Subject: Refrigerator for laboratory reagents

We equip hospital and university laboratories and need an upright laboratory refrigerator with a single solid door. It will hold reagents, racks and media bottles of up to 2.5 L. We expect to sell 2,000 a year. It should be a middle-priced product: sound, but not a showpiece.

The chamber must hold at least 600 L gross and keep its contents between 2 and 8 °C in rooms of up to 30 °C. Frozen reagents are ruined reagents, so one failed control must not freeze them. Staff must see at a glance if the temperature leaves the band. We need at least three shelves, each carrying 40 kg and adjustable in steps of 30 mm or less.

It has to pass upright through our doorways, 860 mm clear and 2,130 mm high, and stand within 1,000 mm from the wall to its foremost point. It may weigh 200 kg empty at most. Cleaners move it over level floors, yet it must stay put when someone pulls the door.

Staff often have their hands full. A door left up to 70 degrees open must shut itself. Opened to 105 degrees or more, it must stay open for loading. Opening it should take no more than 70 N at the handle. The door must lock, and it must survive a careless 130 N pull at the handle, whether locked or swung fully open.

Supply is 115 V, 60 Hz from a NEMA 5-15 socket that often feeds other instruments, so please stay under 5 A running. There is no floor drain and nobody will empty a bucket. Our temperature logger has a probe with a 16 mm connector, which must pass into the chamber. Everything inside is wiped with detergent or 70% ethanol.

**Design reasoning**

**What the brief comes down to**

- Weight on the floor: 168 kg empty plus four shelves at 40 kg is 328 kg. On a level floor four wheels share it, 82 kg each on average. On an uneven one, two diagonal wheels can carry nearly all of it, 164 kg each.
- Door: 130 N at the middle of the handle, 535 mm from the hinge, is 70 N m.
- Heat: 5.6 m² of 50 mm foam (0.023 W/m K) with 26 K across it lets in about 70 W. The inside fan adds 25 W, and warm bottles and door openings add more.

**Fitting 600 L through a doorway**

1. *Machine below, chamber above.* A unit on top needs the same height, but puts 16 kg at head level, and meltwater would have to be pumped up to its heat. Below, water falls to the heat. The bay's roof is at 380 mm, over a unit 260 mm high.
2. *50 mm walls.* The chamber is 660 x 705 x 1,531 mm, or 705 L after the bulkhead behind the header. Walls of 75 mm in the same outside would leave about 620 L and save some 20 W, which a 550 W unit does not need.
3. *The foam is the frame.* Steel skins 0.76 mm thick are bonded by foam into a sandwich, so the chamber needs no inner frame. Two 1.52 mm pans carry the sides down to the base. PVC strips join liner to front frame, so that steel does not lead the cold to the face.

**Cold without freezing, water without a drain**

4. *Forced air.* A cold plate over the whole rear wall (1.0 m², 6 W/m² K, 14 K) gives about 85 W, with little left for warm bottles and door openings. A finned coil under the ceiling with a 172 mm fan uses the whole unit.
5. *Two independent controls.* The controller's relay switches the compressor. A separate thermostat in series opens at 1 °C if that relay sticks. A red lamp in the header gives the warning. It is dark in a power cut or if the controller fails, so a battery alarm with its own probe and flashing lamp comes in the box. Its magnet holds it on the header, and its 3 mm lead runs over the top and in through the access port. A year on watch at 0.1 mA takes 880 mAh of its 2,000 mAh cells; the rest flashes the lamp at 5 mA for about 220 hours.
6. *Meltwater.* Frost melts while the compressor rests. A sloping pan and a hose, which ends under water as a trap, lead to a tray of about 3 L. The hot discharge line runs through the tray and dries it.

**A door that shuts itself or stays open**

7. *Spring and face cams.* A rising hinge would use the door's own 13 kg, but to give 3 N m it must lift the door 37 mm in a quarter turn, with 16 mm free under the header. Instead, a spring in the door's lower corner presses a slider onto a fixed cam: 16.4 N/mm x 29 mm = 475 N, and 475 N x 10 mm per quarter turn = 3.0 N m before friction. Beyond the crest a dwell holds the door open.
8. *Stop.* A block under the door meets the lower bracket's horn about 24 mm from the axis, with some 3 kN at 70 N m. The bracket passes this moment to screws 49 mm apart, 1.4 kN on the inner one. Thin sheet cannot hold that, so a 4.76 mm angle runs across the whole sill behind it.
9. *Seal and lock.* A magnetic bellows gasket snaps into a PVC groove. The plastic inner panel, on 52 screws under the gasket, stiffens the door and comes off to reach handle and lock. The lock's cam rises 7 mm behind a steel keeper.

**Shelves that carry bottles**

10. *Wire on four levels.* If the 8 mm front bar alone carried the two middle rods' ends (64 N each, 216 mm from the sides), it would see about 275 MPa, over its 235 MPa yield. A second 8 mm rod, 16 mm above it and welded to the same rods, takes about half of that. Hooked clips sit in slots at 25.4 mm pitch. Without stops a shelf would have to be carried once drawn out 80 mm, and a full one could fall on someone. So an 8 mm pin at each side hangs 6 mm below the frame and meets the front clip after 70 mm; the shelf comes out only when lifted over it.

**Rolling, then standing still**

11. *Four braked castors and two screw feet.* The castors are rated 135 kg each, under 100 x 20 x 2.5 mm box rails. Two locked ones should hold about 77 N and four about 154 N, so on castors alone a careless 130 N pull needs all four locked, and the brake holds the wheel, not the swivel. Two M12 feet with rubber pads under the front cross rail therefore carry the front when it stands: 84 kg x 9.81 x 0.4 = 330 N. With full shelves each foot bears 82 kg, 168 mm inside the side wall's bolts: 135 N m, or about 160 MPa at the rail's holes, under its 235 MPa yield. The feet are wound down until the front castors just turn free, so that these catch any tilt. Cleaners wind them up 10 mm with a spanner first.

**How the pieces are made at 2,000 a year**

- Skins, liner, header, grille, brackets: laser and brake. No press tools; holes stay clear of bends. The white steel parts are powder coated.
- Door skin, brackets, keeper, shelf uprights: stainless 304.
- Gasket, retainers, breakers: extruded, with mitred corners.
- Handle: zinc die casting with a cored back and 2.8 mm walls.
- Drain pan and tray: injection moulded, with draft.
- Cam and slider: investment cast in 42CrMo4 and hardened.
- Shelves: wire, resistance welded, then coated.
- Coil: stamped aluminium fins on copper tube.
- Insulation: foamed in a fixture, so every passage goes in first.
- Foot bosses: turned, then welded into the front cross rail.
- Bought: condensing unit, fan, controller, thermostat, lock, castors, screw feet, bushes, lamps, battery alarm, fasteners.

**Order of assembly**

1. Build the outer shell round the sill angle. Add tapping plates, breakers, conduit and liner.
2. Lay in the refrigerant lines, rivet on the back, fit the sleeves, foam.
3. Bolt on base and castors; screw in the feet; slide in the condensing unit and fit the hot gas loop.
4. Hang and braze the coil; leak test and charge.
5. Fit hose, line cover, power panel, fan housing and shelf uprights.
6. Close the bay; hook in the clips and lift the shelves in over them.
7. Screw on the hinge brackets and the keeper. Build the door. Turn the closer onto its dwell with a spanner, then hang the door standing open.
8. Fit grille and header; test earthing and run in.

**Check against the brief**

- 600 L gross: met, 705 L. That is 24.9 cu ft, hence the 25 cu ft in its name.
- 2 to 8 °C at 30 °C: to be tested, with full shelves.
- No freezing after one failed control: to be tested. The thermostat senses air going to the coil, and the air leaving it is colder. If that air freezes a bottle, the thermostat must move into its stream or open at a higher temperature.
- Visible warning: to be tested, with the plug pulled. The red lamp shows it while supply and controller work, the battery alarm also when they don't. Its cells need changing once a year.
- 2.5 L bottles: to be tested with the customer's own. With all four shelves evenly spread the gaps between them are 226 to 252 mm; taller bottles need the shelves moved apart.
- Three shelves, steps of 30 mm: met, four shelves, 25.4 mm.
- 40 kg a shelf: to be tested, at 60 kg, half as much again.
- Doorway: met, 2,057 mm high and about 820 mm wide with the castor pedals turned outward.
- 1,000 mm depth: met, 876 mm from cord gland to handle. The rest is needed for the cord's bend and the warm air, which leaves at the back.
- 200 kg: met, 168 kg.
- Rolls over level floors: to be tested, with the feet wound up; 82 kg a wheel on average, against the 135 kg rating. Over uneven floors it must be moved unloaded, as two wheels may then carry it all.
- Stays put: with the door shut, to be tested on its feet, at 130 N; they should hold 330 N. With the door fully open, missed while the shelves are empty: the pull passes 0.8 m from the middle between the feet and turns the cabinet with 130 N x 0.8 m = 104 N m, but the feet, 195 mm from that middle, hold only 330 N x 0.195 m = 64 N m. Full shelves raise this to about 125 N m, which is to be tested too. Locked rear castors add at most 77 N x 0.6 m = 46 N m, 110 N m in all, which is too close to count on, as the feet must also resist the pull itself. So this stays open: two more feet must go under the rear cross rail, which already has the holes. All four would hold 168 kg x 9.81 x 0.4 x 0.36 m = 240 N m, against 130 N x 1.07 m = 139 N m about their middle. They aren't in the model yet, and how cleaners reach them must be worked out. Until then the rear castors should be locked as well. If the feet are left wound up, only the castors hold it, and it can shift.
- Shuts from 70 degrees: to be tested. The cams are cut to drive from 85, but the spring cannot be adjusted as the gasket ages.
- Stays open from 105 degrees: met; the dwell runs to the stop at 120.
- 70 N to open: to be tested, estimated at 58 N.
- Door locks: met, with a key.
- 130 N pull, locked or open: to be tested.
- Supply: met, 115 V through a NEMA 5-15 plug; the condensing unit and the fan are ordered for 60 Hz, on which 50 Hz motors would run a fifth too fast.
- Under 5 A: met on ratings, about 4 A.
- No drain: to be tested. About 0.8 L a day is expected.
- 16 mm connector: met, 20 mm bore; beside the battery alarm's lead it takes 16 + 3 = 19 mm. The plug supplied is blind, so putty from the box takes its place and seals both cables.
- Detergent and 70% ethanol: to be tested, above all on the ABS parts.
- Price: not costed.

The shelf stops are still to be tested, by tugging a full shelf. The model still lacks the two rear feet, the battery alarm and the putty for the access port.

Weak spots accepted: a shelf has 4 mm of play at each side. The large panels' cut edges are broken by hand, which costs labour.

design.py (build123d, millimetres) builds the pieces and their assembly, and ends with product, the parts list, where each made piece names the folder of its shop programs. Its other words: bodies: what moves as one, the first standing still; joins: how the copies of a body hold; joints: a tree, each at 0 in the pose drawn; after: joints that move first; lifts_off: kept on by its weight, or free to be pulled out; stops: copies that meet at the end of a range; followers: pushed along until they touch; springs: their two ends; cables: drawn only; order: each copy with the way it comes from, and how far; show: about six seconds of the product at work; along: threaded on before the wire is fixed; bends: pressed aside as the other moves; carries: the load of its use; yearly: how many are made in a year; spec: the ratings, loads, sizes and flows of such a product; unit: two parts of one bought reducer or screw; harnesses: wires and cables with their ends, holds and runs, cut to length. Part 1 of 4:

FILE: design.py
"""Upright laboratory refrigerator, 25 cu ft, with one solid door. The door faces +x and is hinged at +y.
The panels of cabinet, door and trim share one origin, on the floor under the middle of the cabinet's face."""
import math
from functools import cache

from build123d import *


# Cabinet
HALF, DEPTH, HEIGHT = 381, 755, 2057
SKIN, TRIM, PANEL, PLATE, BACKING, HEAVY, TAPPED, THICK = 0.76, 0.91, 1.21, 1.52, 2.28, 4.76, 6.35, 7.94  # stock gauges
WALL, LAP, FOOT, FRAME = 50, 22, 30, 340  # insulation; flanges; the sides' lower flange; inner edge of the steel door frame
DECK, BACK_LOW = 380, 402  # roof of the machine bay; lower edge of the back
REAR = SKIN - DEPTH  # face of the rear flanges
IN_Y, IN_X, IN_LOW, IN_TOP, LINTEL = 330, WALL - DEPTH, 474, 2005, 1772  # chamber; top of its opening
LINER_EDGE, BREAKER = -28, 20  # where liner and breaker meet; the breaker's width with its tongue
BREAKER_SECTION = [(BREAKER, 0), (BREAKER - FRAME + IN_Y, 0), (BREAKER - FRAME + IN_Y, -SKIN), (0, -SKIN), (0, -2.8), (BREAKER - 2.8, -2.8),
                   (BREAKER - 2.8, LINER_EDGE - 12), (BREAKER - SKIN, LINER_EDGE - 12), (BREAKER - SKIN, LINER_EDGE), (BREAKER, LINER_EDGE)]
BREAKER_LENGTHS = (2 * (IN_Y + BREAKER), LINTEL - IN_LOW + 2 * BREAKER)
SLEEVE, SLEEVE_WALL, FOAM_HOLE = 25, 2.5, 18
POST_Y, POST_Z, SILL = HALF - 12, (125, 355), (40, 34)  # screws in the bay frames' corner posts; legs of the sill angle
PORT, WIRE_WAY = (-270, 1900), (120, 1978)  # y and z of the access port and the header's wire sleeve
MAINS_WAY, PROBE_WAY = (4, 9.5), (-6, 5.5)  # offset and diameter of the two bundles in that sleeve
CONDUIT, CONDUIT_WALL, CONDUIT_BEND, CONDUIT_X, CONDUIT_Y, CONDUIT_TOP = 20, 1.5, 50, -100, 356, 1862
CONDUIT_PATH = [(CONDUIT_X, CONDUIT_Y, DECK - 4), (CONDUIT_X, CONDUIT_Y, CONDUIT_TOP), (2, CONDUIT_Y, CONDUIT_TOP)]

# Base
CASTOR_H, WHEEL, TREAD, TRAIL = 80, 63, 28, 25
AXLE, PEDAL, CROWN = (-TRAIL, 0, WHEEL / 2 - CASTOR_H), (-TRAIL - 29, 0, -15), -13
PEDAL_SWING, PEDAL_STOP, FINGER, FINGER_ANGLES = 30, (7, -15), (7.6, 4), (-75, 15)  # the stop pin's reach and angle; reach, width and angles of the pedal's nose and heel
LEAF, LEAF_ROOT, LEAF_TAIL, LEAF_LEGS = 1, -13, 7, [(19, 0), (19, 24), (18, 64)]  # the brake's leaf spring; length and fall of each leg
LEAF_RIVET, LEAF_RIVETS = 3, [(LEAF_ROOT, y, CROWN) for y in (-7, 7)]
CASTOR_PLATE, CASTOR_HOLES, CASTOR_X, CASTOR_Y = (77, 67, 2.5), (61.5, 51.5), (-70, 70 - DEPTH), 318
RAIL_W, RAIL_H, RAIL_WALL, RAIL_HOLE = 100, 20, 2.5, (9, 10)
CROSS_W, CROSS_WALL, CROSS_X = 40, 2, (CASTOR_X[0], -365, CASTOR_X[1])
FOOT_Y, FOOT_PAD, FOOT_HEX, FOOT_H, FOOT_TOP, FOOT_THREAD = 195, (40, 12), 19, 20, 90, 12  # screw feet, clear of the castors' swing; they wind up 10, to the base
BOSS = (18, 26, 3)  # takes a foot in the cross rail: diameter; its collar's diameter and height
RAIL_Y, BASE = HALF - RAIL_W / 2, CASTOR_H + RAIL_H
FLOOR = BASE + PLATE
UNIT_X, UNIT_Y, UNIT_W, UNIT_D, UNIT_H, UNIT_HOLES = -217, 22, 320, 430, 260, (370, 290)
STUB_Y, DISCHARGE_Y, SUCTION_Z, LIQUID_Z, HOT_Z = 147, 124, 140, 80, 130  # the unit's four sockets
UNIT_FAN = (115, 0, 140)
TRAY, TRAY_X, PEG, PEG_PITCH = (220, 320, 50), -615, 5, 200
POWER_Y = 222  # inner edge of the power panel
GLAND_AT, FUSE_AT, EARTH_AT, STRIP_AT = (300, 150), (250, 205), (342, 205), (300, 300)  # y and z

# Header and grille
FRONT, HEADER_LOW, GRILLE_TOP = 50, 1832, 398
CONTROL_Z, CONTROL_Y, SWITCH_Y, ALARM_Y, DOOR_SWITCH = 1913, 298, 198, 347, (29, -15)
CUT_OUT, CONTROLLER_D = (71, 29), 60  # the standard cut-out of refrigeration controllers, and their depth
RECESS = (-20, -SKIN, CONTROL_Y - 43, FRAME + 3, CONTROL_Z - 25, CONTROL_Z + 65)  # behind the controller
SEAL, SEAL_GAP = (3, 12), 2.2  # foam strip behind the header's top edge, free and squeezed
HOOK_X, HOOK_Y, HOOK_W, HOOK_L = FRONT - 10, 280, 20, 8  # tabs of the base that hold the grille's lower edge
LUG_X, LUG_Z, LUG_PITCH, SQUARE_PITCH = 28, 1943.5, 91, 54
LOUVRE_Z, LOUVRE_PITCH, LOUVRE_H, LOUVRE_LOW, LOUVRE_TOP, LOUVRE_TILT = 125, 68, 39, 293, 272, 45

# Door
DOOR_BACK, DOOR_FRONT, DOOR_Y, DOOR_LOW, DOOR_TOP = 15, 55, 374, 430, 1816
DOOR_MID, DOOR_H = (DOOR_LOW + DOOR_TOP) / 2, DOOR_TOP - DOOR_LOW
INNER_PANEL, PANEL_INSET, PANEL_PITCH = 1.5, 30, 75
PANEL_PILOT, PANEL_HOLES = 2.3, [[(k * PANEL_PITCH, 39.5, INNER_PANEL) for k in range(-n, n + 1)] for n in (4, 8)]  # under the gasket's lip
RETAINER_SECTION = [(SKIN, 0), (22.5, 0), (22.5, 1.5), (21, 1.5), (21, 5), (27, 5), (27, 1.5), (25.5, 1.5), (25.5, 0), (PANEL_INSET - 0.5, 0), (PANEL_INSET - 0.5, INNER_PANEL),
                    (44, INNER_PANEL), (44, 6.5), (35, 6.5), (35, 3), (28.5, 3), (28.5, 6.5), (19.5, 6.5), (19.5, 1.5), (2.3, 1.5), (2.3, 6.5), (SKIN, 6.5)]
GASKET_SECTION = [[(12, 0), (22.6, 0), (22.6, 1.5), (21.9, 1.5), (21.9, 2.5), (23.5, 4.5), (24.5, 4.5), (26.1, 2.5), (26.1, 1.5), (25.4, 1.5), (25.4, 0), (36, 0), (36, -1.5), (33, -5), (36, -9),
                   (35.6, -10.2), (41.5, -DOOR_BACK), (41, -DOOR_BACK - 0.6), (35.3, -11.1),  # the lip, as it stands free; the magnet pulls it onto the breaker
                   (34, -DOOR_BACK), (13, -DOOR_BACK), (12, -10), (15, -5), (12, -1.5)],
                  [(14.5, -14.1), (23.5, -14.1), (23.5, -11.1), (14.5, -11.1)],  # the magnet's pocket
                  [(13, -10), (24.6, -10), (24.6, -14.1), (33.4, -14.1), (35.1, -9.1), (32, -5), (35, -1.5), (13, -1.5), (16, -5)]]  # the bellows
DOOR_LENGTHS = (2 * DOOR_Y, DOOR_H)
HINGE_X, HINGE_Y, HINGE_GAP, SWING = 37, 355, 15, 120
HINGE_HOLES = [(371, 24), (371, 50), (322, 18), (294, 18)]  # y, and height over the bracket's outer face
PLATE_SCREWS, STOP = [(3, -52), (-3, -160)], (-6, 4, -31, -17)  # from the hinge's axis; the stop block under the closer plate
STUB, STUB_L, STUB_FLATS, COLLAR, SPINDLE, SPINDLE_L, SPINDLE_TAP, DRIVE_L = 12, 3.3, 9, 16, 12, 21.5, 11, 11
JOURNAL, COLLAR_H = SPINDLE - 0.05, HINGE_GAP - HEAVY - THICK - 1
PIN, PIN_THREAD, PIN_HEX, PIN_HEAD, PIN_L, RELIEF = 8, 10, 14, 5, 25, (8.6, 1.6)
PIN_SHOULDER = RELIEF[1] + HINGE_GAP - 3
LOBE_D, LOBE_BORE, LOBE_BASE, LOBE_RISE, LOBE_FALL = 21, 13.6, 14, 10, 0.6  # the closer's two face cams
RAMP, DWELL, OVERRUN = 90, 40, 10  # degrees of each lobe, and those left when the door is shut: it closes from 85 and stays open beyond
CREST = 10  # degrees each way over which the ramp rounds into the dwell
CLOSER_SPRING = {"wire": 3.5, "outer": 20.5, "active_coils": 19, "free_length": 125, "fitted_length": 96}  # 475 N shut, 620 N on the crest
THRUST, SPRING_CAP, CASE_PIN = 1, 4, 5
SLIDER_Z = THRUST + 2 * LOBE_BASE + LOBE_RISE * (1 + OVERRUN / RAMP)  # its upper face, over the door's lower edge
SPRING_Z = SLIDER_Z + SPRING_CAP
CAP_Z = SPRING_Z + CLOSER_SPRING["fitted_length"]
CASE, CASE_H, CASE_WALL, CASE_PIN_Z = 25, 154, 1.5, CAP_Z + SPRING_CAP + CASE_PIN / 2  # square tube
LOCK_Y, LOCK_Z, LOCK_D, LOCK_FLATS, LOCK_L, CAM = -302, 1793, 19, 16, 20, 35  # standard 19 mm cam lock
LOCK_ROOM, LOCK_PAD = (DOOR_BACK + INNER_PANEL, DOOR_FRONT - SKIN, LOCK_Y - 25, LOCK_Y + CAM + 5, LOCK_Z - 80, DOOR_TOP), (37, 64, 56)  # open behind the inner panel
KEEPER_W, KEEPER_LIP = 60, 37.5
HANDLE_Y, HANDLE_Z, HANDLE_L, HANDLE_MID, HANDLE_END = -180, 1130, 300, 24, 15
HANDLE_OUT, HANDLE_TIP, HANDLE_BAR, HANDLE_FOOT, HANDLE_SCREWS, HANDLE_TAP, HANDLE_WALL = 41, 12, 11, 38, 276, 11, 2.8

# Shelves
PILASTER_X, PILASTER_Z, PILASTER_L, PILASTER_W, PILASTER_D = (-88, -570), 485, 1200, 20, 10 + TRIM
SLOT, SLOT_PITCH, SLOT_FIRST, SLOTS = (13, 4), 25.4, 35, 45
PILASTER_FLANGE, PILASTER_RIVETS = 16, [(x, TRIM - PILASTER_D, z) for x in (-20.5, 20.5) for z in range(15, PILASTER_L, 390)]
CLIP_W, CLIP_TAB, CLIP_REACH, CLIP_UNHOOK = 16, 12, 26, 75
SHELF_Z = [PILASTER_Z + SLOT_FIRST + k * SLOT_PITCH - SLOT[1] / 2 + PLATE for k in (8, 18, 29, 40)]
SHELF_X, SHELF_D, SHELF_W, FRAME_WIRE, ROD, WIRE, WIRES, WIRE_PITCH = -362, 600, 630, 8, 8, 3.5, 47, 12.7
FRAME_BEND, WIRE_BEND = 12, 5
SHELF_OUT, STOP_DROP = 70, 6  # a shelf's way out until its stops meet the front clips; their depth below the frame
STOP_AT = (PILASTER_X[0] - (CLIP_W + ROD) / 2 - SHELF_OUT - SHELF_X, (SHELF_W - ROD) / 2 - FRAME_WIRE)  # between side wire and outer tie
TIES, CROSS_RODS, WIRE_BACK, GUARD_H = (-295, -95, 95, 295), (294, 98, -98, -280), -290, 35
SET_DOWN = 0.04  # crossed wires sink into each other at the weld
WIRE_Z = FRAME_WIRE + 2 * ROD + WIRE / 2 - SET_DOWN
FRAME_PATH = [(x * (SHELF_D - FRAME_WIRE) / 2, y * (SHELF_W - FRAME_WIRE) / 2, FRAME_WIRE / 2) for x, y in [(-1, 0), (-1, 1), (1, 1), (1, -1), (-1, -1), (-1, -0.001)]]
WIRE_PATH = [(SHELF_D / 2 - 2, 0, 0), (WIRE_BACK, 0, 0), (WIRE_BACK, 0, GUARD_H)]

# Evaporator, lines and drain
COIL_X, COIL_Z, TUBE_PITCH, ROWS = -602, 1922, 40, 4
FIN, FIN_PITCH, FINS = 0.2, 3.5, 75
PACK = (FINS - 1) * FIN_PITCH + FIN
TUBE, TUBE_WALL, BEND_TUBE, BEND_WALL, CAPILLARY, CAPILLARY_WALL = 9.525, 0.75, 7.938, 0.6, 2.4, 0.75  # 3/8 and 5/16 inch copper; 2.5 m of 0.9 bore meter the unit's 1.9 g/s
FIN_HOLE, PLATE_HOLE, PROBE_HOLE, SHEATH = TUBE - 0.05, 9.43, 5.95, (6, 40)  # the fins grip the coil probe's sheath
MOUTH, SOCKET, STRAIGHT, ELBOW_BEND, LINE_BEND = 145, 8, 16, 16, 25
HAIRPIN_LEG, NIPPLE = 2 * MOUTH - 5, (9.5, 16)
INLET_Z, OUTLET_Z = COIL_Z - TUBE_PITCH / 2, COIL_Z + TUBE_PITCH / 2
TUBE_HOLES = [(x * TUBE_PITCH / 2, (k - (ROWS - 1) / 2) * TUBE_PITCH) for x in (-1, 1) for k in range(ROWS)]
ELBOW_PATH = [(0, 0, 0), (0, STRAIGHT + ELBOW_BEND, 0), (-STRAIGHT - ELBOW_BEND, STRAIGHT + ELBOW_BEND, 0)]
LINE_X, LINE_Y = WALL / 2 - DEPTH, UNIT_Y + STUB_Y
ELBOW_END, STUB_END = COIL_X - TUBE_PITCH / 2 - STRAIGHT - ELBOW_BEND, UNIT_X - UNIT_D / 2
BESIDE = LINE_X + (TUBE + CAPILLARY) / 2  # the capillary is soldered along the suction line
LINE_SLOT = (REAR, BESIDE + 3, LINE_Y - 7, LINE_Y + 7, DECK)  # the lines slide into the deck from behind
SUCTION_LOOP = [(LINE_X, LINE_Y), (-650, LINE_Y), (-650, -20), (-560, -20), (-560, LINE_Y), (STUB_END + SOCKET, LINE_Y)]  # yields as the compressor rocks
SUCTION_PATH = [(ELBOW_END + SOCKET, LINE_Y, OUTLET_Z), (LINE_X, LINE_Y, OUTLET_Z), *[(x, y, FLOOR + SUCTION_Z) for x, y in SUCTION_LOOP]]
CAPILLARY_PATH = [(ELBOW_END + SOCKET, LINE_Y, INLET_Z), (BESIDE, LINE_Y, INLET_Z), (BESIDE, LINE_Y, 330), (BESIDE, -200, 330),
                  *[(x, y, FLOOR + LIQUID_Z) for x, y in [(BESIDE, -200), (-480, -200), (-480, UNIT_Y - STUB_Y), (STUB_END + SOCKET, UNIT_Y - STUB_Y)]]]
PAN, PAN_RIM, MOULDED, SPIGOT, SPIGOT_X = (100, 360, 33), 15, 2, 14, -30
HOT_TUBE, HOT_IN, HOT_OUT, HOT_X, HOT_PITCH, LAGGING = 6.35, UNIT_Y - DISCHARGE_Y, UNIT_Y - STUB_Y, -535, 45, 28  # 1/4 inch copper; pipe insulation
HOT_PATH = [(STUB_END + SOCKET, HOT_IN, FLOOR + HOT_Z), (HOT_X, HOT_IN, FLOOR + HOT_Z),
            *[(HOT_X - k * HOT_PITCH, y, FLOOR + MOULDED + 1 + HOT_TUBE / 2) for k, y in [(0, HOT_IN), (0, 135), (1, 135), (1, -80), (2, -80), (2, 135), (3, 135), (3, HOT_OUT), (0, HOT_OUT)]],
            (HOT_X, HOT_OUT, FLOOR + HOT_Z), (STUB_END + SOCKET, HOT_OUT, FLOOR + HOT_Z)]
HOUSING_Y, HOUSING_Z, HOUSING_BACK, HOUSING_KNEE, HOUSING_SLOPE = 200, 1835, -668, -480, 15
FAN_AT, LAMP_AT, PROBE_AT, FAN_D, FAN_H, FAN_FLANGE, FAN_HOLES, LAMP_L = 130, 380, (270, -70), 172, 51, 6, 162, 240  # along the slope
COVER_W, COVER_D, COVER_TOP = 135, 35, 1830
SHELF_PLAY = SHELF_X - SHELF_D / 2 - IN_X - COVER_D
HOSE, HOSE_BORE, HOSE_X, HOSE_KNEE = 19, 13, IN_X + 18, 1745
HOSE_PATH = [(COIL_X + SPIGOT_X, 0, HOUSING_Z - PAN[2] - 4), (COIL_X + SPIGOT_X, 0, HOSE_KNEE), (HOSE_X, 0, HOSE_KNEE - (COIL_X + SPIGOT_X - HOSE_X)), (HOSE_X, 0, FLOOR + MOULDED + 6)]  # it ends under water, as a trap

PILOT, CLEAR, RIVET_HOLE, CLINCH_HOLE = 3.2, 4.8, 3.4, 5.4  # for 4.2 tapping screws, 3.2 blind rivets and M4 clinch nuts
EDGE_BREAK = 0.2  # on the cut edges of panels and rails that a hand meets
X, Y, Z, SIDES = Vector(1, 0, 0), Vector(0, 1, 0), Vector(0, 0, 1), (-1, 1)
UP, DOWN, CUT = (Align.CENTER, Align.CENTER, Align.MIN), (Align.CENTER, Align.CENTER, Align.MAX), Mode.SUBTRACT


def facing(way, points):
    """Places whose z points that way."""
    return [Plane(p, x_dir=X if way.Z else Z.cross(way), z_dir=way).location for p in points]


def round_frame(x, width, height):
    """Places of a mitred frame's short and long strips, whose y points inward."""
    middle = facing(X, [(x, 0, DOOR_MID)])[0]
    return [[middle * Rot(Z=turn + half) * Pos(0, -across / 2) for half in (0, 180)] for turn, across in ((0, height), (90, width))]


def hinge_holes(x, side, holes):
    """Screw places of the lower and the upper hinge mount on one side."""
    return facing(X, [(x, side * y, DOOR_MID + way * (DOOR_H / 2 + HINGE_GAP - up)) for way in SIDES for y, up in holes])


# Places of fasteners and of pieces that others are cut for
SLOPE = Pos(HOUSING_KNEE, 0, HOUSING_Z) * Rot(Y=-HOUSING_SLOPE)
HINGE_SCREWS, FILLER_SCREWS = hinge_holes(HEAVY, 1, HINGE_HOLES[:3]), hinge_holes(0, -1, HINGE_HOLES[:2])
KEEPER_SCREWS = hinge_holes(PLATE, -1, HINGE_HOLES[2:])[2:]
SILL_SCREWS = hinge_holes(-SKIN, 1, HINGE_HOLES[:3])[:3] + hinge_holes(-SKIN, -1, HINGE_HOLES[:2])[:2]
TAPPING_PLATES = [Pos(-SKIN - TAPPED / 2, 0, DOOR_TOP + HINGE_GAP) * turn * Pos(0, HINGE_Y) for turn in (Rot(Y=180), Rot(X=180))]
BAY_FRAMES = [Pos(REAR / 2, s * (HALF - SKIN)) * Rot(Z=90 - 90 * s) for s in SIDES]
BREAKERS = round_frame(0, 2 * (IN_Y + BREAKER), LINTEL - IN_LOW + 2 * BREAKER)
RETAINERS = round_frame(DOOR_BACK, 2 * DOOR_Y, DOOR_H)
PANEL_SCREWS = [place * Pos(x, y) * Rot(X=180) for places, holes in zip(RETAINERS, PANEL_HOLES) for place in places for x, y, z in holes]
DOOR_PANEL = facing(X, [(DOOR_BACK, 0, DOOR_MID)])[0]
SLEEVES = facing(X, [(-DEPTH - 1, *PORT), (-WALL - 1, *WIRE_WAY)])
FLOOR_SLEEVE = Pos(HOSE_X, 0, DECK - 1)
BACK_RIVETS = facing(-X, [(-DEPTH, s * (HALF - 12), z) for s in SIDES for z in (520, 1000, 1480, 1960)] + [(-DEPTH, 0, z) for z in (BACK_LOW + 11, HEIGHT - 12)])
FOAM_HOLES = facing(X, [(-DEPTH, s * (IN_Y + 10), DOOR_MID) for s in SIDES])
PILASTERS = [Plane((x, s * (IN_Y - PILASTER_D), PILASTER_Z), x_dir=-s * X, z_dir=Z).location for s in SIDES for x in PILASTER_X]
WALL_RIVETS = [place * Pos(hole) * Rot(X=-90) for place in PILASTERS for hole in PILASTER_RIVETS]
COVER_SCREWS = facing(X, [(IN_X + SKIN, s * (COVER_W / 2 + 9), z) for s in SIDES for z in (540, 1130, 1720)])
COIL_SCREWS = facing(-Z, [(COIL_X + x * 25, s * (HOUSING_Y - 12), IN_TOP - PANEL) for s in SIDES for x in SIDES])
HOUSING_SCREWS = facing(-Z, [(x, s * (HOUSING_Y + 10), IN_TOP - TRIM) for s in SIDES for x in (-620, -360, -100)])
PAN_SCREWS = facing(-Z, [(COIL_X + x * 35, s * (PAN[1] / 2 + PAN_RIM / 2), HOUSING_Z - MOULDED) for s in SIDES for x in SIDES])
FAN_SCREWS = [SLOPE * Pos(FAN_AT, s * FAN_HOLES / 2) * Rot(X=180) for s in SIDES]
FAN_NUTS = [place * Rot(X=180) * Pos(Z=TRIM + FAN_FLANGE) for place in FAN_SCREWS]
LAMP_SCREWS = [SLOPE * Pos(LAMP_AT, s * (LAMP_L / 2 - 7), -2) * Rot(X=180) for s in SIDES]
AIR_PROBE, LOW_LIMIT = SLOPE * Pos(*PROBE_AT, TRIM), SLOPE * Pos(240, 110, TRIM)  # in the air that the fan draws in
COIL_PROBE, GROMMET = facing(-Y, [(COIL_X, -PACK / 2 - 5, COIL_Z)])[0], facing(X, [(COIL_X + TUBE_PITCH + 4, 20 - HOUSING_Y, COIL_Z)])[0]
HOUSING_RIVETS = [SLOPE * Pos(x, s * HOUSING_Y, 11) * Rot(X=-90 * s) for s in SIDES for x in (110, 260, 410)] + [LOW_LIMIT * Pos(0, s * 16, -TRIM) * Rot(X=180) for s in SIDES]
BASE_BOLTS = facing(Z, [(x, s * (HALF - 18), FLOOR + SKIN + PLATE) for s in SIDES for x in (-150, -DEPTH / 2, 150 - DEPTH)])
CASTORS = [Pos(x, s * CASTOR_Y, CASTOR_H) for s in SIDES for x in CASTOR_X]
FEET = [Pos(CROSS_X[0], s * FOOT_Y) for s in SIDES]
CASTOR_BOLTS = [place * Pos(x * CASTOR_HOLES[0] / 2, y * CASTOR_HOLES[1] / 2, -CASTOR_PLATE[2]) * Rot(X=180) for place in CASTORS for x in SIDES for y in SIDES]
RIVET_NUTS = [place * Pos(Z=-SKIN - 2 * PLATE) for place in BASE_BOLTS] + [place * Pos(Z=-CASTOR_PLATE[2]) for place in CASTOR_BOLTS]
UNIT = Pos(UNIT_X, UNIT_Y, FLOOR)
UNIT_BOLTS = [UNIT * Pos(x * UNIT_HOLES[0] / 2, y * UNIT_HOLES[1] / 2, 2) for x in SIDES for y in SIDES]
REAR_SCREWS = facing(-X, [(REAR - PANEL, y, z) for y in (POWER_Y - 25, POWER_Y + 20) for z in (BASE + 13, DECK + 11)] + [(REAR - PANEL, s * POST_Y, z) for s in SIDES for z in POST_Z])
BAFFLE_SCREWS = facing(X, [(PANEL, s * y, z) for s in SIDES for y, z in [(FRAME - 20, DECK + 8), *[(POST_Y, z) for z in POST_Z]]])
GRILLE_SCREWS = facing(X, [(PANEL + TRIM, s * 200, LOUVRE_Z + 3 * LOUVRE_PITCH + LOUVRE_H - 6) for s in SIDES])
HEADER_SCREWS = [place for s, out in ((-1, HALF + TRIM), (1, HALF)) for place in facing(s * Y, [(LUG_X, s * out, LUG_Z + z * LUG_PITCH / 2) for z in SIDES])]
CONTROLLER, KEY_SWITCH, ALARM = facing(X, [(FRONT, y, CONTROL_Z) for y in (CONTROL_Y, SWITCH_Y, ALARM_Y)])
KEYS = [Pos(x * 31, y * 7.5, 6) for x in SIDES for y in SIDES]
GLAND, FUSE, EARTH = facing(-X, [(REAR - PANEL, *at) for at in (GLAND_AT, FUSE_AT, EARTH_AT)])
HEADER_EARTH, HOUSING_EARTH = facing(Y, [(LUG_X, HALF, HEIGHT - 30)])[0], SLOPE * Pos(320, 160) * Rot(X=180)
WELD_STUDS = facing(-Y, [(-660, HALF - SKIN - PLATE, 240)]) + facing(-Z, [(-255, 170, IN_TOP)])  # earth the shell and the liner
EARTH_SEATS = [place * Rot(X=180) * Pos(Z=sheet) for place, sheet in ((EARTH, PANEL), (HEADER_EARTH, TRIM), (HOUSING_EARTH, TRIM))] + [place * Pos(Z=1) for place in WELD_STUDS]
EARTH_WASHER, RING_Z = 0.9, 4.1  # each ring terminal lies between two nuts, each on a lock washer
STRIP = facing(X, [(REAR, *STRIP_AT)])[0]
STRIP_SCREWS = [STRIP * Pos(s * 10, 0, -PANEL) * Rot(X=180) for s in SIDES]
LOCK, HANDLE = facing(X, [(DOOR_FRONT, LOCK_Y, LOCK_Z), (DOOR_FRONT, HANDLE_Y, HANDLE_Z)])
HANDLE_BOLTS = [HANDLE * Pos(s * HANDLE_SCREWS / 2, 0, -SKIN - BACKING) * Rot(X=180) for s in SIDES]
LOW_HINGE, TOP_HINGE = Pos(HINGE_X, HINGE_Y, DOOR_LOW), Pos(HINGE_X, HINGE_Y, DOOR_TOP)
CLOSER_SCREWS = [LOW_HINGE * Pos(x, y, -THICK) * Rot(X=180) for x, y in PLATE_SCREWS]
COIL = Pos(COIL_X, 0, COIL_Z)
SHELVES = [Pos(SHELF_X, 0, z) for z in SHELF_Z]
TIE_MOUNTS = [*facing(-Z, [(-560, 230, DECK), (-640, 330, DECK), (-190, 330, DECK)]), *facing(X, [(0, 240, 1975)])]
PUSH_MOUNTS = [*facing(-Z, [(x, y, IN_TOP) for x, y in [(-120, WIRE_WAY[0] + MAINS_WAY[0]), (-110, 0), (-260, -180), (-420, -180)]]), SLOPE * Pos(300, 0, TRIM)]
CORD_L, CORD_COIL = 2400, Pos(-1020, 70, 5)
PLUG = CORD_COIL * facing(-Y, [(-60, -46, 8.5)])[0]


def block(x0, x1, y0, y1, z0, z1, mode=Mode.ADD):
    with Locations(((x0 + x1) / 2, (y0 + y1) / 2, (z0 + z1) / 2)):
        Box(abs(x1 - x0), abs(y1 - y0), abs(z1 - z0), mode=mode)


def pierce(places, d, reach=6):
    with Locations(*places):
        Cylinder(d / 2, 2 * reach, mode=CUT)


def blind_m5(places, depth):
    with Locations(*places):
        Cylinder(2.5, depth, align=UP, mode=CUT)
        Cylinder(2.1, depth + 2, align=UP, mode=CUT)


def prism(plane, points, start, end, mode=Mode.ADD):
    with BuildSketch(plane.offset(start)) as section:
        Polygon(*points, align=None)
    extrude(section.sketch, end - start, dir=plane.z_dir, mode=mode)


def rounded(points, radii):
    here = points[0]
    for before, corner, after, radius in zip(points, points[1:], points[2:], radii):
        back, on = (before - corner).normalized(), (after - corner).normalized()
        reach = radius / math.tan(math.radians(back.get_angle(on) / 2))
        Line(here, corner + back * reach)
        here = corner + on * reach
        TangentArc(corner + back * reach, here, tangent=-back)
    Line(here, points[-1])


def fold(plane, points, t, start, end):
    """Sheet t thick on the left of a bent line, from start to end along the plane's normal. Inner radius: t, 1 at least, 1.25 t in plate."""
    line, r = [Vector(p) for p in points], max(t, 1) if t < 3 else 1.25 * t
    left = [Z.cross(b - a).normalized() for a, b in zip(line, line[1:])]
    mitre = [left[0], *((m + n) / (1 + m.dot(n)) for m, n in zip(left, left[1:])), left[-1]]
    inward = [m.cross(n).Z > 0 for m, n in zip(left, left[1:])]
    other = [p + m * t for p, m in zip(line, mitre)]
    with BuildSketch(plane.offset(start)) as section:
        with BuildLine():
            rounded(line, [r + t * k for k in inward])
            rounded(other, [r + t * (not k) for k in inward])
            Line(line[0], other[0])
            Line(line[-1], other[-1])
        make_face()
    extrude(section.sketch, end - start, dir=plane.z_dir)


def tray(plane, u0, u1, v0, v1, t, left=0, right=0, low=0, high=0):
    """A sheet on the plane with flanges of these depths along its normal; the corners are relieved and lap shut."""
    relief = max(t, 1) + t + 0.5
    across, along = Plane(plane.origin, plane.x_dir, -plane.y_dir), Plane(plane.origin, plane.y_dir, plane.x_dir)
    a0, a1, b0, b1 = u0 + relief * bool(left), u1 - relief * bool(right), v0 + relief * bool(low), v1 - relief * bool(high)
    fold(across, [(u0, left)] * bool(left) + [(u0, 0), (u1, 0)] + [(u1, right)] * bool(right), t, -b1, -b0)
    fold(along, [(v0, low)] * bool(low) + [(v0, 0), (v1, 0)] + [(v1, high)] * bool(high), t, a0, a1)
    e0, e1 = u0 + (t + 0.4) * bool(left), u1 - (t + 0.4) * bool(right)
    for depth, p, q, r, s in ((left, u0, u0 + t, v0, v1), (right, u1 - t, u1, v0, v1), (low, e0, e1, v0, v0 + t), (high, e0, e1, v1 - t, v1)):
        if depth:
            prism(plane, [(p, r), (q, r), (q, s), (p, s)], relief, depth)


def deburred(piece):
    normals = {}
    for face in piece.faces():
        for edge in face.edges():
            normals.setdefault(edge, []).append(face.normal_at(edge @ 0.5))
    return chamfer([edge for edge, n in normals.items() if edge.length > 5 and not edge.is_closed and abs(n[0].dot(n[-1])) < 0.1], EDGE_BREAK)


def pipe(points, d, wall, radius):
    """A bent tube, or a wire if it has no wall."""
    with BuildPart() as part:
        with BuildLine() as path:
            FilletPolyline(points, radius=radius)
        with BuildSketch(Plane(points[0], z_dir=Vector(points[1]) - Vector(points[0]))):
            Circle(d / 2)
            if wall:
                Circle(d / 2 - wall, mode=CUT)
        sweep(path=path.line)
    return part.part


def u_tube(leg, d, wall):
    """Both mouths lie on the x axis, the bend toward +y."""
    with BuildPart() as part:
        with BuildLine() as path:
            first = Line((-TUBE_PITCH / 2, 0), (-TUBE_PITCH / 2, leg))
            Line(JernArc(first @ 1, Y, TUBE_PITCH / 2, -180) @ 1, (TUBE_PITCH / 2, 0))
        with BuildSketch(Plane(first @ 0, z_dir=Y)):
            Circle(d / 2)
            Circle(d / 2 - wall, mode=CUT)
        sweep(path=path.line)
    return part.part


def ring(d, bore, length):
    with BuildPart() as part:
        Cylinder(d / 2, length, align=UP)
        Hole(bore / 2)
    return part.part


def mitred(length, outline, *hollows):
    """A profile along x, mitred at both ends; length is taken at y = 0."""
    with BuildPart() as strip:
        prism(Plane.YZ, outline, -length / 2, length / 2)
        for hollow in hollows:
            prism(Plane.YZ, hollow, -length / 2, length / 2, CUT)
        prism(Plane.XY, [(-length / 2, 0), (length / 2, 0), (0, length / 2)], -WALL, WALL, Mode.INTERSECT)
    return strip.part


def flatted(place, d, flats, depth=6):
    """A round hole with two flats, which keeps a barrel from turning."""
    with BuildSketch(place) as hole:
        Circle(d / 2 + 0.1)
        Rectangle(flats + 0.2, 2 * d, mode=Mode.INTERSECT)
    extrude(hole.sketch, depth, both=True, mode=CUT)


# ---- Cabinet

@cache
def make_side(s):
    with BuildPart() as side:
        ends = (LAP, HALF - FRAME)[::s]
        tray(Plane((0, s * HALF, 0), s * X, -s * Y), *sorted((s * REAR, 0)), FLOOR, HEIGHT, SKIN, *ends, low=FOOT)
        for edge, root in ((-DEPTH, REAR + SKIN + 1.5), (0, -SKIN - 1.5)):  # under the deck, the bay frame's posts take the flanges' place
            block(edge, root, -HALF, HALF, 0, DECK, CUT)
        pierce(FILLER_SCREWS + HINGE_SCREWS, 5.5)
        pierce(BASE_BOLTS, 6.6)
        pierce(BACK_RIVETS, RIVET_HOLE)
        pierce(facing(X, CONDUIT_PATH[-1:]), CONDUIT + 0.2)
    return side.part


def make_left_side():
    return make_side(-1)


def make_right_side():
    return make_side(1)


def end_pan(z, way, rail, rear):
    """Top or deck: it lies between the sides, and its front flange is a rail of the door frame."""
    tray(Plane((0, 0, z), X, way * Z), REAR, 0, SKIN - HALF, HALF - SKIN, SKIN, rear, rail, LAP, LAP)
    for s in SIDES:
        block(-3, 1, s * (FRAME - 0.3), s * HALF, 0, HEIGHT, CUT)
        block(-DEPTH, REAR + 3, s * (HALF - LAP - 0.3), s * HALF, 0, HEIGHT, CUT)
    pierce(HINGE_SCREWS + KEEPER_SCREWS, 5.5)
    pierce(BACK_RIVETS, RIVET_HOLE)


@cache
def make_top():
    with BuildPart() as top:
        end_pan(HEIGHT, -1, HEIGHT - LINTEL - (FRAME - IN_Y), LAP)
        pierce(SLEEVES[1:], SLEEVE + 0.2, 2 * WALL)
        block(-SKIN, 0, RECESS[2] + 3, FRAME, RECESS[4] + 3, RECESS[5] - 3, CUT)
    return top.part


@cache
def make_deck():
    with BuildPart() as deck:
        end_pan(DECK, 1, IN_LOW - (FRAME - IN_Y) - DECK, 2 * LAP)
        block(*LINE_SLOT, IN_LOW, CUT)
        pierce([FLOOR_SLEEVE], SLEEVE + 0.2)
        pierce(REAR_SCREWS + BAFFLE_SCREWS, PILOT)
        with BuildSketch(Pos(CONDUIT_PATH[0]) * Pos(-2, 0)):
            SlotCenterToCenter(4, CONDUIT + 0.2)
        extrude(amount=10, mode=CUT)
    return deck.part


def make_back():
    with BuildPart() as back:
        block(-DEPTH, REAR, 1 - HALF, HALF - 1, BACK_LOW, HEIGHT)
        pierce(BACK_RIVETS, RIVET_HOLE)
        pierce(SLEEVES[:1], SLEEVE + 0.2)
        pierce(FOAM_HOLES, FOAM_HOLE)
    return back.part


@cache
def make_tapping_plate():
    with BuildPart() as plate:
        with BuildSketch(Plane.YZ):
            Polygon((-72, 8), (24, 8), (24, 60), (5, 60), (5, 28), (-72, 28), align=None)
            fillet(vertices(), 2)
            with Locations(*[(y - HINGE_Y, up) for y, up in HINGE_HOLES]):
                Circle(2.5, mode=CUT)
        extrude(amount=TAPPED / 2, both=True)
    return plate.part


@cache
def make_sill_angle():  # carries the lower hinge, and leads the door stop's moment across to the other side wall
    low = DOOR_LOW - HINGE_GAP
    with BuildPart() as sill:
        fold(Plane.XZ, [(-SKIN - SILL[0], low), (-SKIN, low), (-SKIN, low + 60)], HEAVY, 2 - HALF, HALF - 2)
        block(-WALL, 0, -HINGE_Y - 5, HINGE_Y + 5, low + SILL[1], HEIGHT, CUT)
        pierce(SILL_SCREWS, 5)
    return sill.part


def make_controller_box():  # keeps the foam from the controller's back
    x0, x1, *outline = RECESS
    with BuildPart() as box:
        tray(Plane.YZ.offset(x0), *outline, SKIN, *[x1 - x0] * 4)
    return box.part


def make_header_lug():
    with BuildPart() as lug:
        fold(Plane.XY, [(0, 18), (0, 0), (LUG_X + 9, 0)], PLATE, -LUG_PITCH / 2 - 9, LUG_PITCH / 2 + 9)
        block(10, FRONT, -1, 3, 9 - LUG_PITCH / 2, LUG_PITCH / 2 - 9, CUT)
        pierce(facing(Y, [(LUG_X, 0, s * LUG_PITCH / 2) for s in SIDES]), PILOT)
    return lug.part


@cache
def make_short_breaker():
    return mitred(BREAKER_LENGTHS[0], BREAKER_SECTION)


@cache
def make_long_breaker():
    return mitred(BREAKER_LENGTHS[1], BREAKER_SECTION)


@cache
def make_liner():
    """Floor, back wall, ceiling and the bulkhead behind the header, in one sheet."""
    with BuildPart() as liner:
        fold(Plane.XZ, [(LINER_EDGE, IN_LOW), (IN_X, IN_LOW), (IN_X, IN_TOP), (-WALL, IN_TOP), (-WALL, LINTEL), (LINER_EDGE, LINTEL)], SKIN, 1 - IN_Y, IN_Y - 1)
        pierce([*SLEEVES, FLOOR_SLEEVE], SLEEVE + 0.2, 2 * WALL)
        for z, d in ((INLET_Z, 5), (OUTLET_Z, 11)):
            pierce(facing(X, [(IN_X, LINE_Y, z)]), d)
        pierce(PUSH_MOUNTS[:-1], 6.2)
        pierce(COVER_SCREWS + COIL_SCREWS + HOUSING_SCREWS, PILOT)
    return liner.part


@cache
def make_liner_side(s):
    with BuildPart() as side:
        ends = (LAP - 4, 0)[::s]
        tray(Plane((0, s * (IN_Y + SKIN), 0), s * X, -s * Y), *sorted((s * (IN_X - 2 * SKIN), s * (SKIN - WALL))), IN_LOW - 2 * SKIN, IN_TOP + 2 * SKIN, SKIN, *ends, LAP - 4, LAP - 4)
        block(-WALL, LINER_EDGE, s * IN_Y, s * (IN_Y + SKIN), IN_LOW + 1.5, LINTEL)
        pierce(WALL_RIVETS, RIVET_HOLE)
    return side.part


def make_left_liner():
    return make_liner_side(-1)


def make_right_liner():
    return make_liner_side(1)


def make_wall_sleeve():
    return ring(SLEEVE, SLEEVE - 2 * SLEEVE_WALL, WALL + 2)


def make_floor_sleeve():
    return ring(SLEEVE, SLEEVE - 2 * CONDUIT_WALL, IN_LOW - DECK + 2)


def make_conduit():
    return pipe(CONDUIT_PATH, CONDUIT, CONDUIT_WALL, CONDUIT_BEND)


@cache
def make_cabinet_foam():
    with BuildPart() as foam:
        block(REAR, -SKIN, SKIN - HALF, HALF - SKIN, DECK + SKIN, HEIGHT - SKIN)
        chamfer(foam.edges(), 6)
        block(IN_X - SKIN, SKIN - WALL, -IN_Y - SKIN, IN_Y + SKIN, IN_LOW - SKIN, IN_TOP + SKIN, CUT)
        block(-WALL, 0, -IN_Y - SKIN, IN_Y + SKIN, IN_LOW - SKIN, LINTEL + SKIN, CUT)
        add([make_left_side(), make_right_side(), make_top(), make_deck(), make_left_liner(), make_right_liner()], mode=CUT)
        add([place * strip for places, strip in zip(BREAKERS, (make_short_breaker(), make_long_breaker())) for place in places], mode=CUT)
        add([make_sill_angle(), *[place * make_tapping_plate() for place in TAPPING_PLATES]], mode=CUT)
        block(*RECESS, CUT)
        block(*LINE_SLOT, BACK_LOW + 4, CUT)
        add([pipe(CONDUIT_PATH, CONDUIT, 0, CONDUIT_BEND), pipe(SUCTION_PATH, TUBE + 0.2, 0, LINE_BEND), pipe(CAPILLARY_PATH, CAPILLARY + 0.2, 0, LINE_BEND)], mode=CUT)
        pierce([*SLEEVES, FLOOR_SLEEVE], SLEEVE, 2 * WALL)
        pierce(HINGE_SCREWS + FILLER_SCREWS + KEEPER_SCREWS, 5, 13)
    return Part() + foam.solids().sort_by(SortBy.VOLUME)[-1]


# ---- Base and machine bay

@cache
def make_base_rail():
    with BuildPart() as rail:
        with BuildSketch(Plane.YZ):
            RectangleRounded(RAIL_W, RAIL_H, 1.5 * RAIL_WALL)
            RectangleRounded(RAIL_W - 2 * RAIL_WALL, RAIL_H - 2 * RAIL_WALL, 0.5 * RAIL_WALL, mode=CUT)
        extrude(amount=DEPTH / 2, both=True)
        with Locations(*[place for way, holes in zip((Z, -Z), rail_holes()) for place in facing(way, holes)]):
            CounterSinkHole(RAIL_HOLE[0] / 2, RAIL_HOLE[1] / 2, 2 * RAIL_WALL, 90)
    return rail.part


def make_cross_rail():  # keeps the base rails from twisting over the castors
    with BuildPart() as rail:
        with BuildSketch(Plane.YZ):
            RectangleRounded(CROSS_W, RAIL_H, 1.5 * CROSS_WALL)
            RectangleRounded(CROSS_W - 2 * CROSS_WALL, RAIL_H - 2 * CROSS_WALL, 0.5 * CROSS_WALL, mode=CUT)
        extrude(amount=HALF - RAIL_W, both=True)
        pierce([Pos(s * FOOT_Y, 0) for s in SIDES], BOSS[0] + 0.2, RAIL_H)  # all three are alike; the front one takes the feet
    return rail.part


def make_foot_boss():  # its collar bears on the cross rail from below
    with BuildPart() as boss:
        Cylinder(BOSS[0] / 2, RAIL_H, align=UP)
        Cylinder(BOSS[1] / 2, BOSS[2], align=DOWN)
        Hole(FOOT_THREAD / 2)
    return boss.part


def rail_holes():
    """The holes for rivet nuts in a rail's upper and lower wall."""
    return [[(p.position.X + DEPTH / 2, p.position.Y - RAIL_Y, way * RAIL_H / 2) for p in places if p.position.Y > 0] for way, places in ((1, BASE_BOLTS), (-1, CASTOR_BOLTS))]


def make_bay_frame():  # carries the cabinet from deck to base inside each side; its end flanges are the bay's corner posts
    half, local = -REAR / 2, BAY_FRAMES[1].inverse()
    with BuildPart() as frame:
        tray(Plane.XZ, -half, half, FLOOR + SKIN, DECK, PLATE, *[FOOT - SKIN] * 4)
        with Locations(*[(s * (CONDUIT_X - REAR / 2), CONDUIT_Y - HALF, DECK) for s in SIDES]):
            Box(CONDUIT + 10, CONDUIT + 4, 2 * PLATE, mode=CUT)
        pierce([local * place for place in BASE_BOLTS], 7.5)
        pierce([local * place for place in REAR_SCREWS + BAFFLE_SCREWS], PILOT)
    return frame.part


def make_base():
    with BuildPart() as base:
        fold(Plane.XZ, [(REAR, BASE + LAP), (REAR, BASE), (HOOK_X, BASE), (HOOK_X, BASE + 11)], PLATE, FOOT + 0.5 - HALF, HALF - FOOT - 0.5)
        block(REAR + 4, 0, -HALF, HALF, BASE, FLOOR)
        for y in (-HOOK_Y, HOOK_Y):
            block(HOOK_X - 4, FRONT, y - HOOK_W / 2 - 2, y + HOOK_W / 2 + 2, BASE, DECK, CUT)
            fold(Plane.XZ, [(HOOK_X, BASE - HOOK_L), (HOOK_X, FLOOR), (0, FLOOR)], PLATE, -y - HOOK_W / 2, -y + HOOK_W / 2)
        pierce(BASE_BOLTS, 6.6)
        pierce(UNIT_BOLTS, 9)
        pierce(REAR_SCREWS, PILOT)
        pierce([Pos(TRAY_X, s * PEG_PITCH / 2, FLOOR) for s in SIDES], PEG + 1.5)
    return base.part


def make_baffle():  # closes the bay round the condenser and braces it sideways
    with BuildPart() as baffle:
        fold(Plane.XZ, [(0, DECK + 15), (0, FLOOR), (30, FLOOR)], PANEL, 4 - HALF, HALF - 4)
        with BuildSketch(Plane.YZ):
            with Locations((UNIT_Y, FLOOR + UNIT_H / 2 + 2)):
                RectangleRounded(UNIT_W - 80, UNIT_H - 30, 6)
        extrude(amount=PANEL, mode=CUT)
        pierce(BAFFLE_SCREWS, CLEAR)
        pierce(GRILLE_SCREWS, CLINCH_HOLE)
    return baffle.part


def make_rear_guard():
    with BuildPart() as guard:
        with BuildSketch(Plane.YZ.offset(REAR)):
            with Locations(((POWER_Y - HALF) / 2, (BASE + BACK_LOW) / 2)):
                Rectangle(POWER_Y + HALF - 2, BACK_LOW - BASE - 2)
                with GridLocations(16, 84, 34, 3):
                    SlotOverall(76, 9, rotation=90, mode=CUT)
        extrude(amount=-PANEL)
        pierce(REAR_SCREWS, CLEAR)
    return guard.part


def make_power_panel():
    with BuildPart() as panel:
        block(REAR - PANEL, REAR, POWER_Y, HALF - 1, BASE + 1, BACK_LOW - 1)
        pierce(REAR_SCREWS, CLEAR)
        pierce([GLAND], 16.2)
        pierce([FUSE], 12.2)
        pierce([EARTH], 4.5)
        pierce(STRIP_SCREWS, 3.4)
    return panel.part


def make_condensate_tray():  # pegged in the base, under the hot gas loop that dries it
    with BuildPart() as dish:
        for inset, mode in ((0, Mode.ADD), (MOULDED, CUT)):
            with BuildPart(mode=mode) as body:
                with BuildSketch(Plane.XY.offset(TRAY[2])):
                    RectangleRounded(TRAY[0] - 2 * inset, TRAY[1] - 2 * inset, 15 - inset)
                extrude(amount=inset - TRAY[2], taper=4)
                fillet(body.edges().group_by(Axis.Z)[0], 5 - inset)
        with GridLocations(0, PEG_PITCH, 1, 2):
            Cone(PEG / 2 - 0.2, PEG / 2, PEG, align=DOWN)
    return dish.part


# ---- Cooling circuit and drain

def make_fin_pack():
    with BuildPart() as pack:
        with BuildSketch(*[Plane.XY.offset(k * FIN_PITCH) for k in range(FINS)]):
            Rectangle(2 * TUBE_PITCH, ROWS * TUBE_PITCH)
        extrude(amount=FIN)
        with Locations(*TUBE_HOLES):
            Cylinder(FIN_HOLE / 2 + FIN, PACK, align=UP)  # collars
            Hole(FIN_HOLE / 2)
        Hole(PROBE_HOLE / 2)
    return pack.part


def make_end_plate(s):
    with BuildPart() as plate:
        ends = (0, HOUSING_Y - 2 - PACK / 2)[::-s]
        tray(Plane((0, s * PACK / 2, 0), -s * X, s * Y), *sorted((s * TUBE_PITCH, -s * (TUBE_PITCH + 4))), HOUSING_Z + 3 - COIL_Z, IN_TOP - COIL_Z, PANEL, *ends, high=max(ends))
        pierce(facing(Y, [(x, s * PACK / 2, z) for x, z in TUBE_HOLES]), PLATE_HOLE)
        pierce([COIL.inverse() * place for place in COIL_SCREWS], CLEAR)
        pierce([COIL.inverse() * place for place in (COIL_PROBE, GROMMET)], 8)
    return plate.part


def make_left_end_plate():
    return make_end_plate(-1)


def make_right_end_plate():
    return make_end_plate(1)

def make_hairpin():
    return u_tube(HAIRPIN_LEG, TUBE, TUBE_WALL)


def make_return_bend():
    return u_tube(STRAIGHT, BEND_TUBE, BEND_WALL)


def make_elbow():
    return pipe(ELBOW_PATH, BEND_TUBE, BEND_WALL, ELBOW_BEND)


def make_nipple():  # takes the capillary into the coil
    with BuildPart() as nipple:
        Cylinder(NIPPLE[0] / 2, NIPPLE[1] - SOCKET, align=UP)
        Cylinder(BEND_TUBE / 2 - BEND_WALL - 0.05, SOCKET, align=DOWN)
        Hole(CAPILLARY / 2 + 0.05)
    return nipple.part


def make_suction_line():
    return pipe(SUCTION_PATH, TUBE, TUBE_WALL, LINE_BEND)


def make_capillary():
    return pipe(CAPILLARY_PATH, CAPILLARY, CAPILLARY_WALL, LINE_BEND)


def make_hot_gas_loop():
    return pipe(HOT_PATH, HOT_TUBE, TUBE_WALL, ELBOW_BEND)


def make_fan_housing():
    rise = math.tan(math.radians(HOUSING_SLOPE))
    nose, relief, inside = -WALL - 2, 1 + TRIM + 0.5, HOUSING_Y - TRIM - 0.1
    with BuildPart() as housing:
        section = [(-HOUSING_Y - 20, IN_TOP - TRIM), (-HOUSING_Y, IN_TOP - TRIM), (-HOUSING_Y, HOUSING_Z)]
        fold(Plane.YZ, section + [(-y, z) for y, z in section[::-1]], TRIM, HOUSING_BACK, nose)
        prism(Plane.XZ, [(HOUSING_KNEE - 2, HOUSING_Z), (0, HOUSING_Z), (0, HOUSING_Z + relief - HOUSING_KNEE * rise), (HOUSING_KNEE - 2, HOUSING_Z + relief)], -HALF, HALF, CUT)
        fold(Plane.XZ, [(HOUSING_KNEE - 10, HOUSING_Z), (HOUSING_KNEE, HOUSING_Z), (HOUSING_KNEE + 100, HOUSING_Z + 100 * rise)], TRIM, relief - inside, inside - relief)
        tray(Plane(SLOPE * Rot(Z=90)), -inside, inside, (HOUSING_KNEE - nose) * math.hypot(1, rise), -85, TRIM, 18, 18, 12)  # its flanges are riveted to the walls
        pierce(HOUSING_RIVETS, RIVET_HOLE)
        with BuildSketch(Pos(COIL_X, 0, HOUSING_Z)):  # meltwater falls through
            RectangleRounded(PAN[0] - 6, PAN[1] - 6, 8)
        with BuildSketch(SLOPE * Pos(FAN_AT, 0)):  # the fan's inlet and guard
            with PolarLocations(0, 4):
                for r in range(33, 70, 9):
                    SlotArc(Edge.make_circle(r, start_angle=8, end_angle=82), 6)
        extrude(amount=2, both=True, mode=CUT)
        pierce(HOUSING_SCREWS + FAN_SCREWS, CLEAR)
        pierce(PAN_SCREWS + LAMP_SCREWS, PILOT)
        pierce([AIR_PROBE, PUSH_MOUNTS[-1]], 6.2)
        pierce([LOW_LIMIT], 16.4)
        pierce([HOUSING_EARTH], 4.5)
        pierce([SLOPE * Pos(LAMP_AT, 0)], 10.2)
    return housing.part


def pan_body(inset):
    """The drain pan's outside, or with an inset its hollow; the floor falls 4 degrees to the rear and 2 to the middle."""
    with BuildPart() as body:
        with BuildSketch():
            RectangleRounded(PAN[0] + 2 * (MOULDED - inset), PAN[1] + 2 * (MOULDED - inset), 16 - inset)
        extrude(amount=-PAN[2] - 5, taper=15)
        for s in SIDES:
            split(bisect_by=Plane(Pos(SPIGOT_X, 0, inset - PAN[2]) * Rot(2 * s, -4, 0)))
        fillet([edge for edge in body.edges().filter_by_position(Axis.Z, -HEIGHT, -PAN[2] / 2 - 3) if abs(edge.center().Y) > 1], 4 - inset)
    return body.part


def make_drain_pan():
    with BuildPart() as pan:
        with BuildSketch():
            RectangleRounded(PAN[0] + 2 * PAN_RIM, PAN[1] + 2 * PAN_RIM + 4, 10)
        extrude(amount=-MOULDED)
        add(pan_body(0))
        fillet(pan.faces().filter_by(Plane.XY).sort_by(Axis.Z)[0].inner_wires()[0].edges(), MOULDED / 2)  # under the rim
        with Locations((SPIGOT_X, 0, -PAN[2] - 18)):
            Cone(SPIGOT / 2 - 0.1, SPIGOT / 2 + 0.2, 20, rotation=(0, 0, 90), align=UP)
        fillet(pan.edges(Select.NEW), MOULDED / 2)  # the spigot's root
        add(pan_body(MOULDED), mode=CUT)
        fillet(pan.faces().sort_by(Axis.Z)[-1].inner_wires()[0].edges(), 1.5 * MOULDED)  # the mouth
        with Locations((SPIGOT_X, 0, -PAN[2] - 18)):
            Cone(SPIGOT / 2 - MOULDED, SPIGOT / 2 - MOULDED + 0.4, 24, align=UP, mode=CUT)
        pierce([Pos(-COIL_X, 0, -HOUSING_Z) * place for place in PAN_SCREWS], CLEAR, 3)
    return pan.part


def make_line_cover():
    with BuildPart() as cover:
        section = [(IN_X, -COVER_W / 2 - 18), (IN_X, SKIN - COVER_W / 2), (IN_X + COVER_D - SKIN, SKIN - COVER_W / 2)]
        fold(Plane.XY, [(x, -y) for x, y in section] + section[::-1], SKIN, IN_LOW + 2, COVER_TOP)
        with BuildSketch(Plane.YZ.offset(IN_X + COVER_D)):
            with Locations((0, HOSE_KNEE - 38)):
                SlotOverall(46, HOSE + 5, rotation=90)
        extrude(amount=-SKIN, mode=CUT)
        pierce(COVER_SCREWS, CLEAR)
    return cover.part


# ---- Shelves

@cache
def make_pilaster():
    with BuildPart() as pilaster:
        section = [(PILASTER_W / 2 + PILASTER_FLANGE, TRIM - PILASTER_D), (PILASTER_W / 2, TRIM - PILASTER_D), (PILASTER_W / 2, 0)]
        fold(Plane.XY, section + [(-x, y) for x, y in section[::-1]], TRIM, 0, PILASTER_L)
        with Locations(*[(0, 0, SLOT_FIRST + k * SLOT_PITCH) for k in range(SLOTS)]):
            Box(SLOT[0], 4, SLOT[1], mode=CUT)
        pierce(facing(Y, PILASTER_RIVETS), RIVET_HOLE)
    return pilaster.part


def make_shelf_clip():
    """Its hook lies behind the pilaster's face; the strut's shoulders bear beside the next slot down."""
    low = 0.4 - SLOT_PITCH
    with BuildPart() as clip:
        fold(Plane.YZ, [(-4, low - PLATE), (4, low - PLATE), (CLIP_REACH + 4, 0), (-TRIM, 0), (-TRIM, 5.5)], PLATE, -CLIP_W / 2, CLIP_W / 2)
        for s in SIDES:
            block(s * CLIP_TAB / 2, s * CLIP_W, -5, 4, -3, 6, CUT)
            block(s * CLIP_TAB / 2, s * CLIP_W, -5, 0, low - 3, low + 3, CUT)
    return clip.part


@cache
def make_shelf_frame():
    return pipe(FRAME_PATH, FRAME_WIRE, 0, FRAME_BEND)


def make_shelf_rod():
    with BuildPart() as rod:
        Cylinder(ROD / 2, SHELF_D, rotation=(0, 90, 0))
    return rod.part


def make_shelf_wire():
    return pipe(WIRE_PATH, WIRE, 0, WIRE_BEND)


def make_shelf_stop():  # meets the front clip unless the shelf is lifted
    with BuildPart() as stop:
        Cylinder(ROD / 2, STOP_DROP + FRAME_WIRE + ROD, align=UP)
        chamfer(stop.edges().filter_by(GeomType.CIRCLE), 1)
    return stop.part
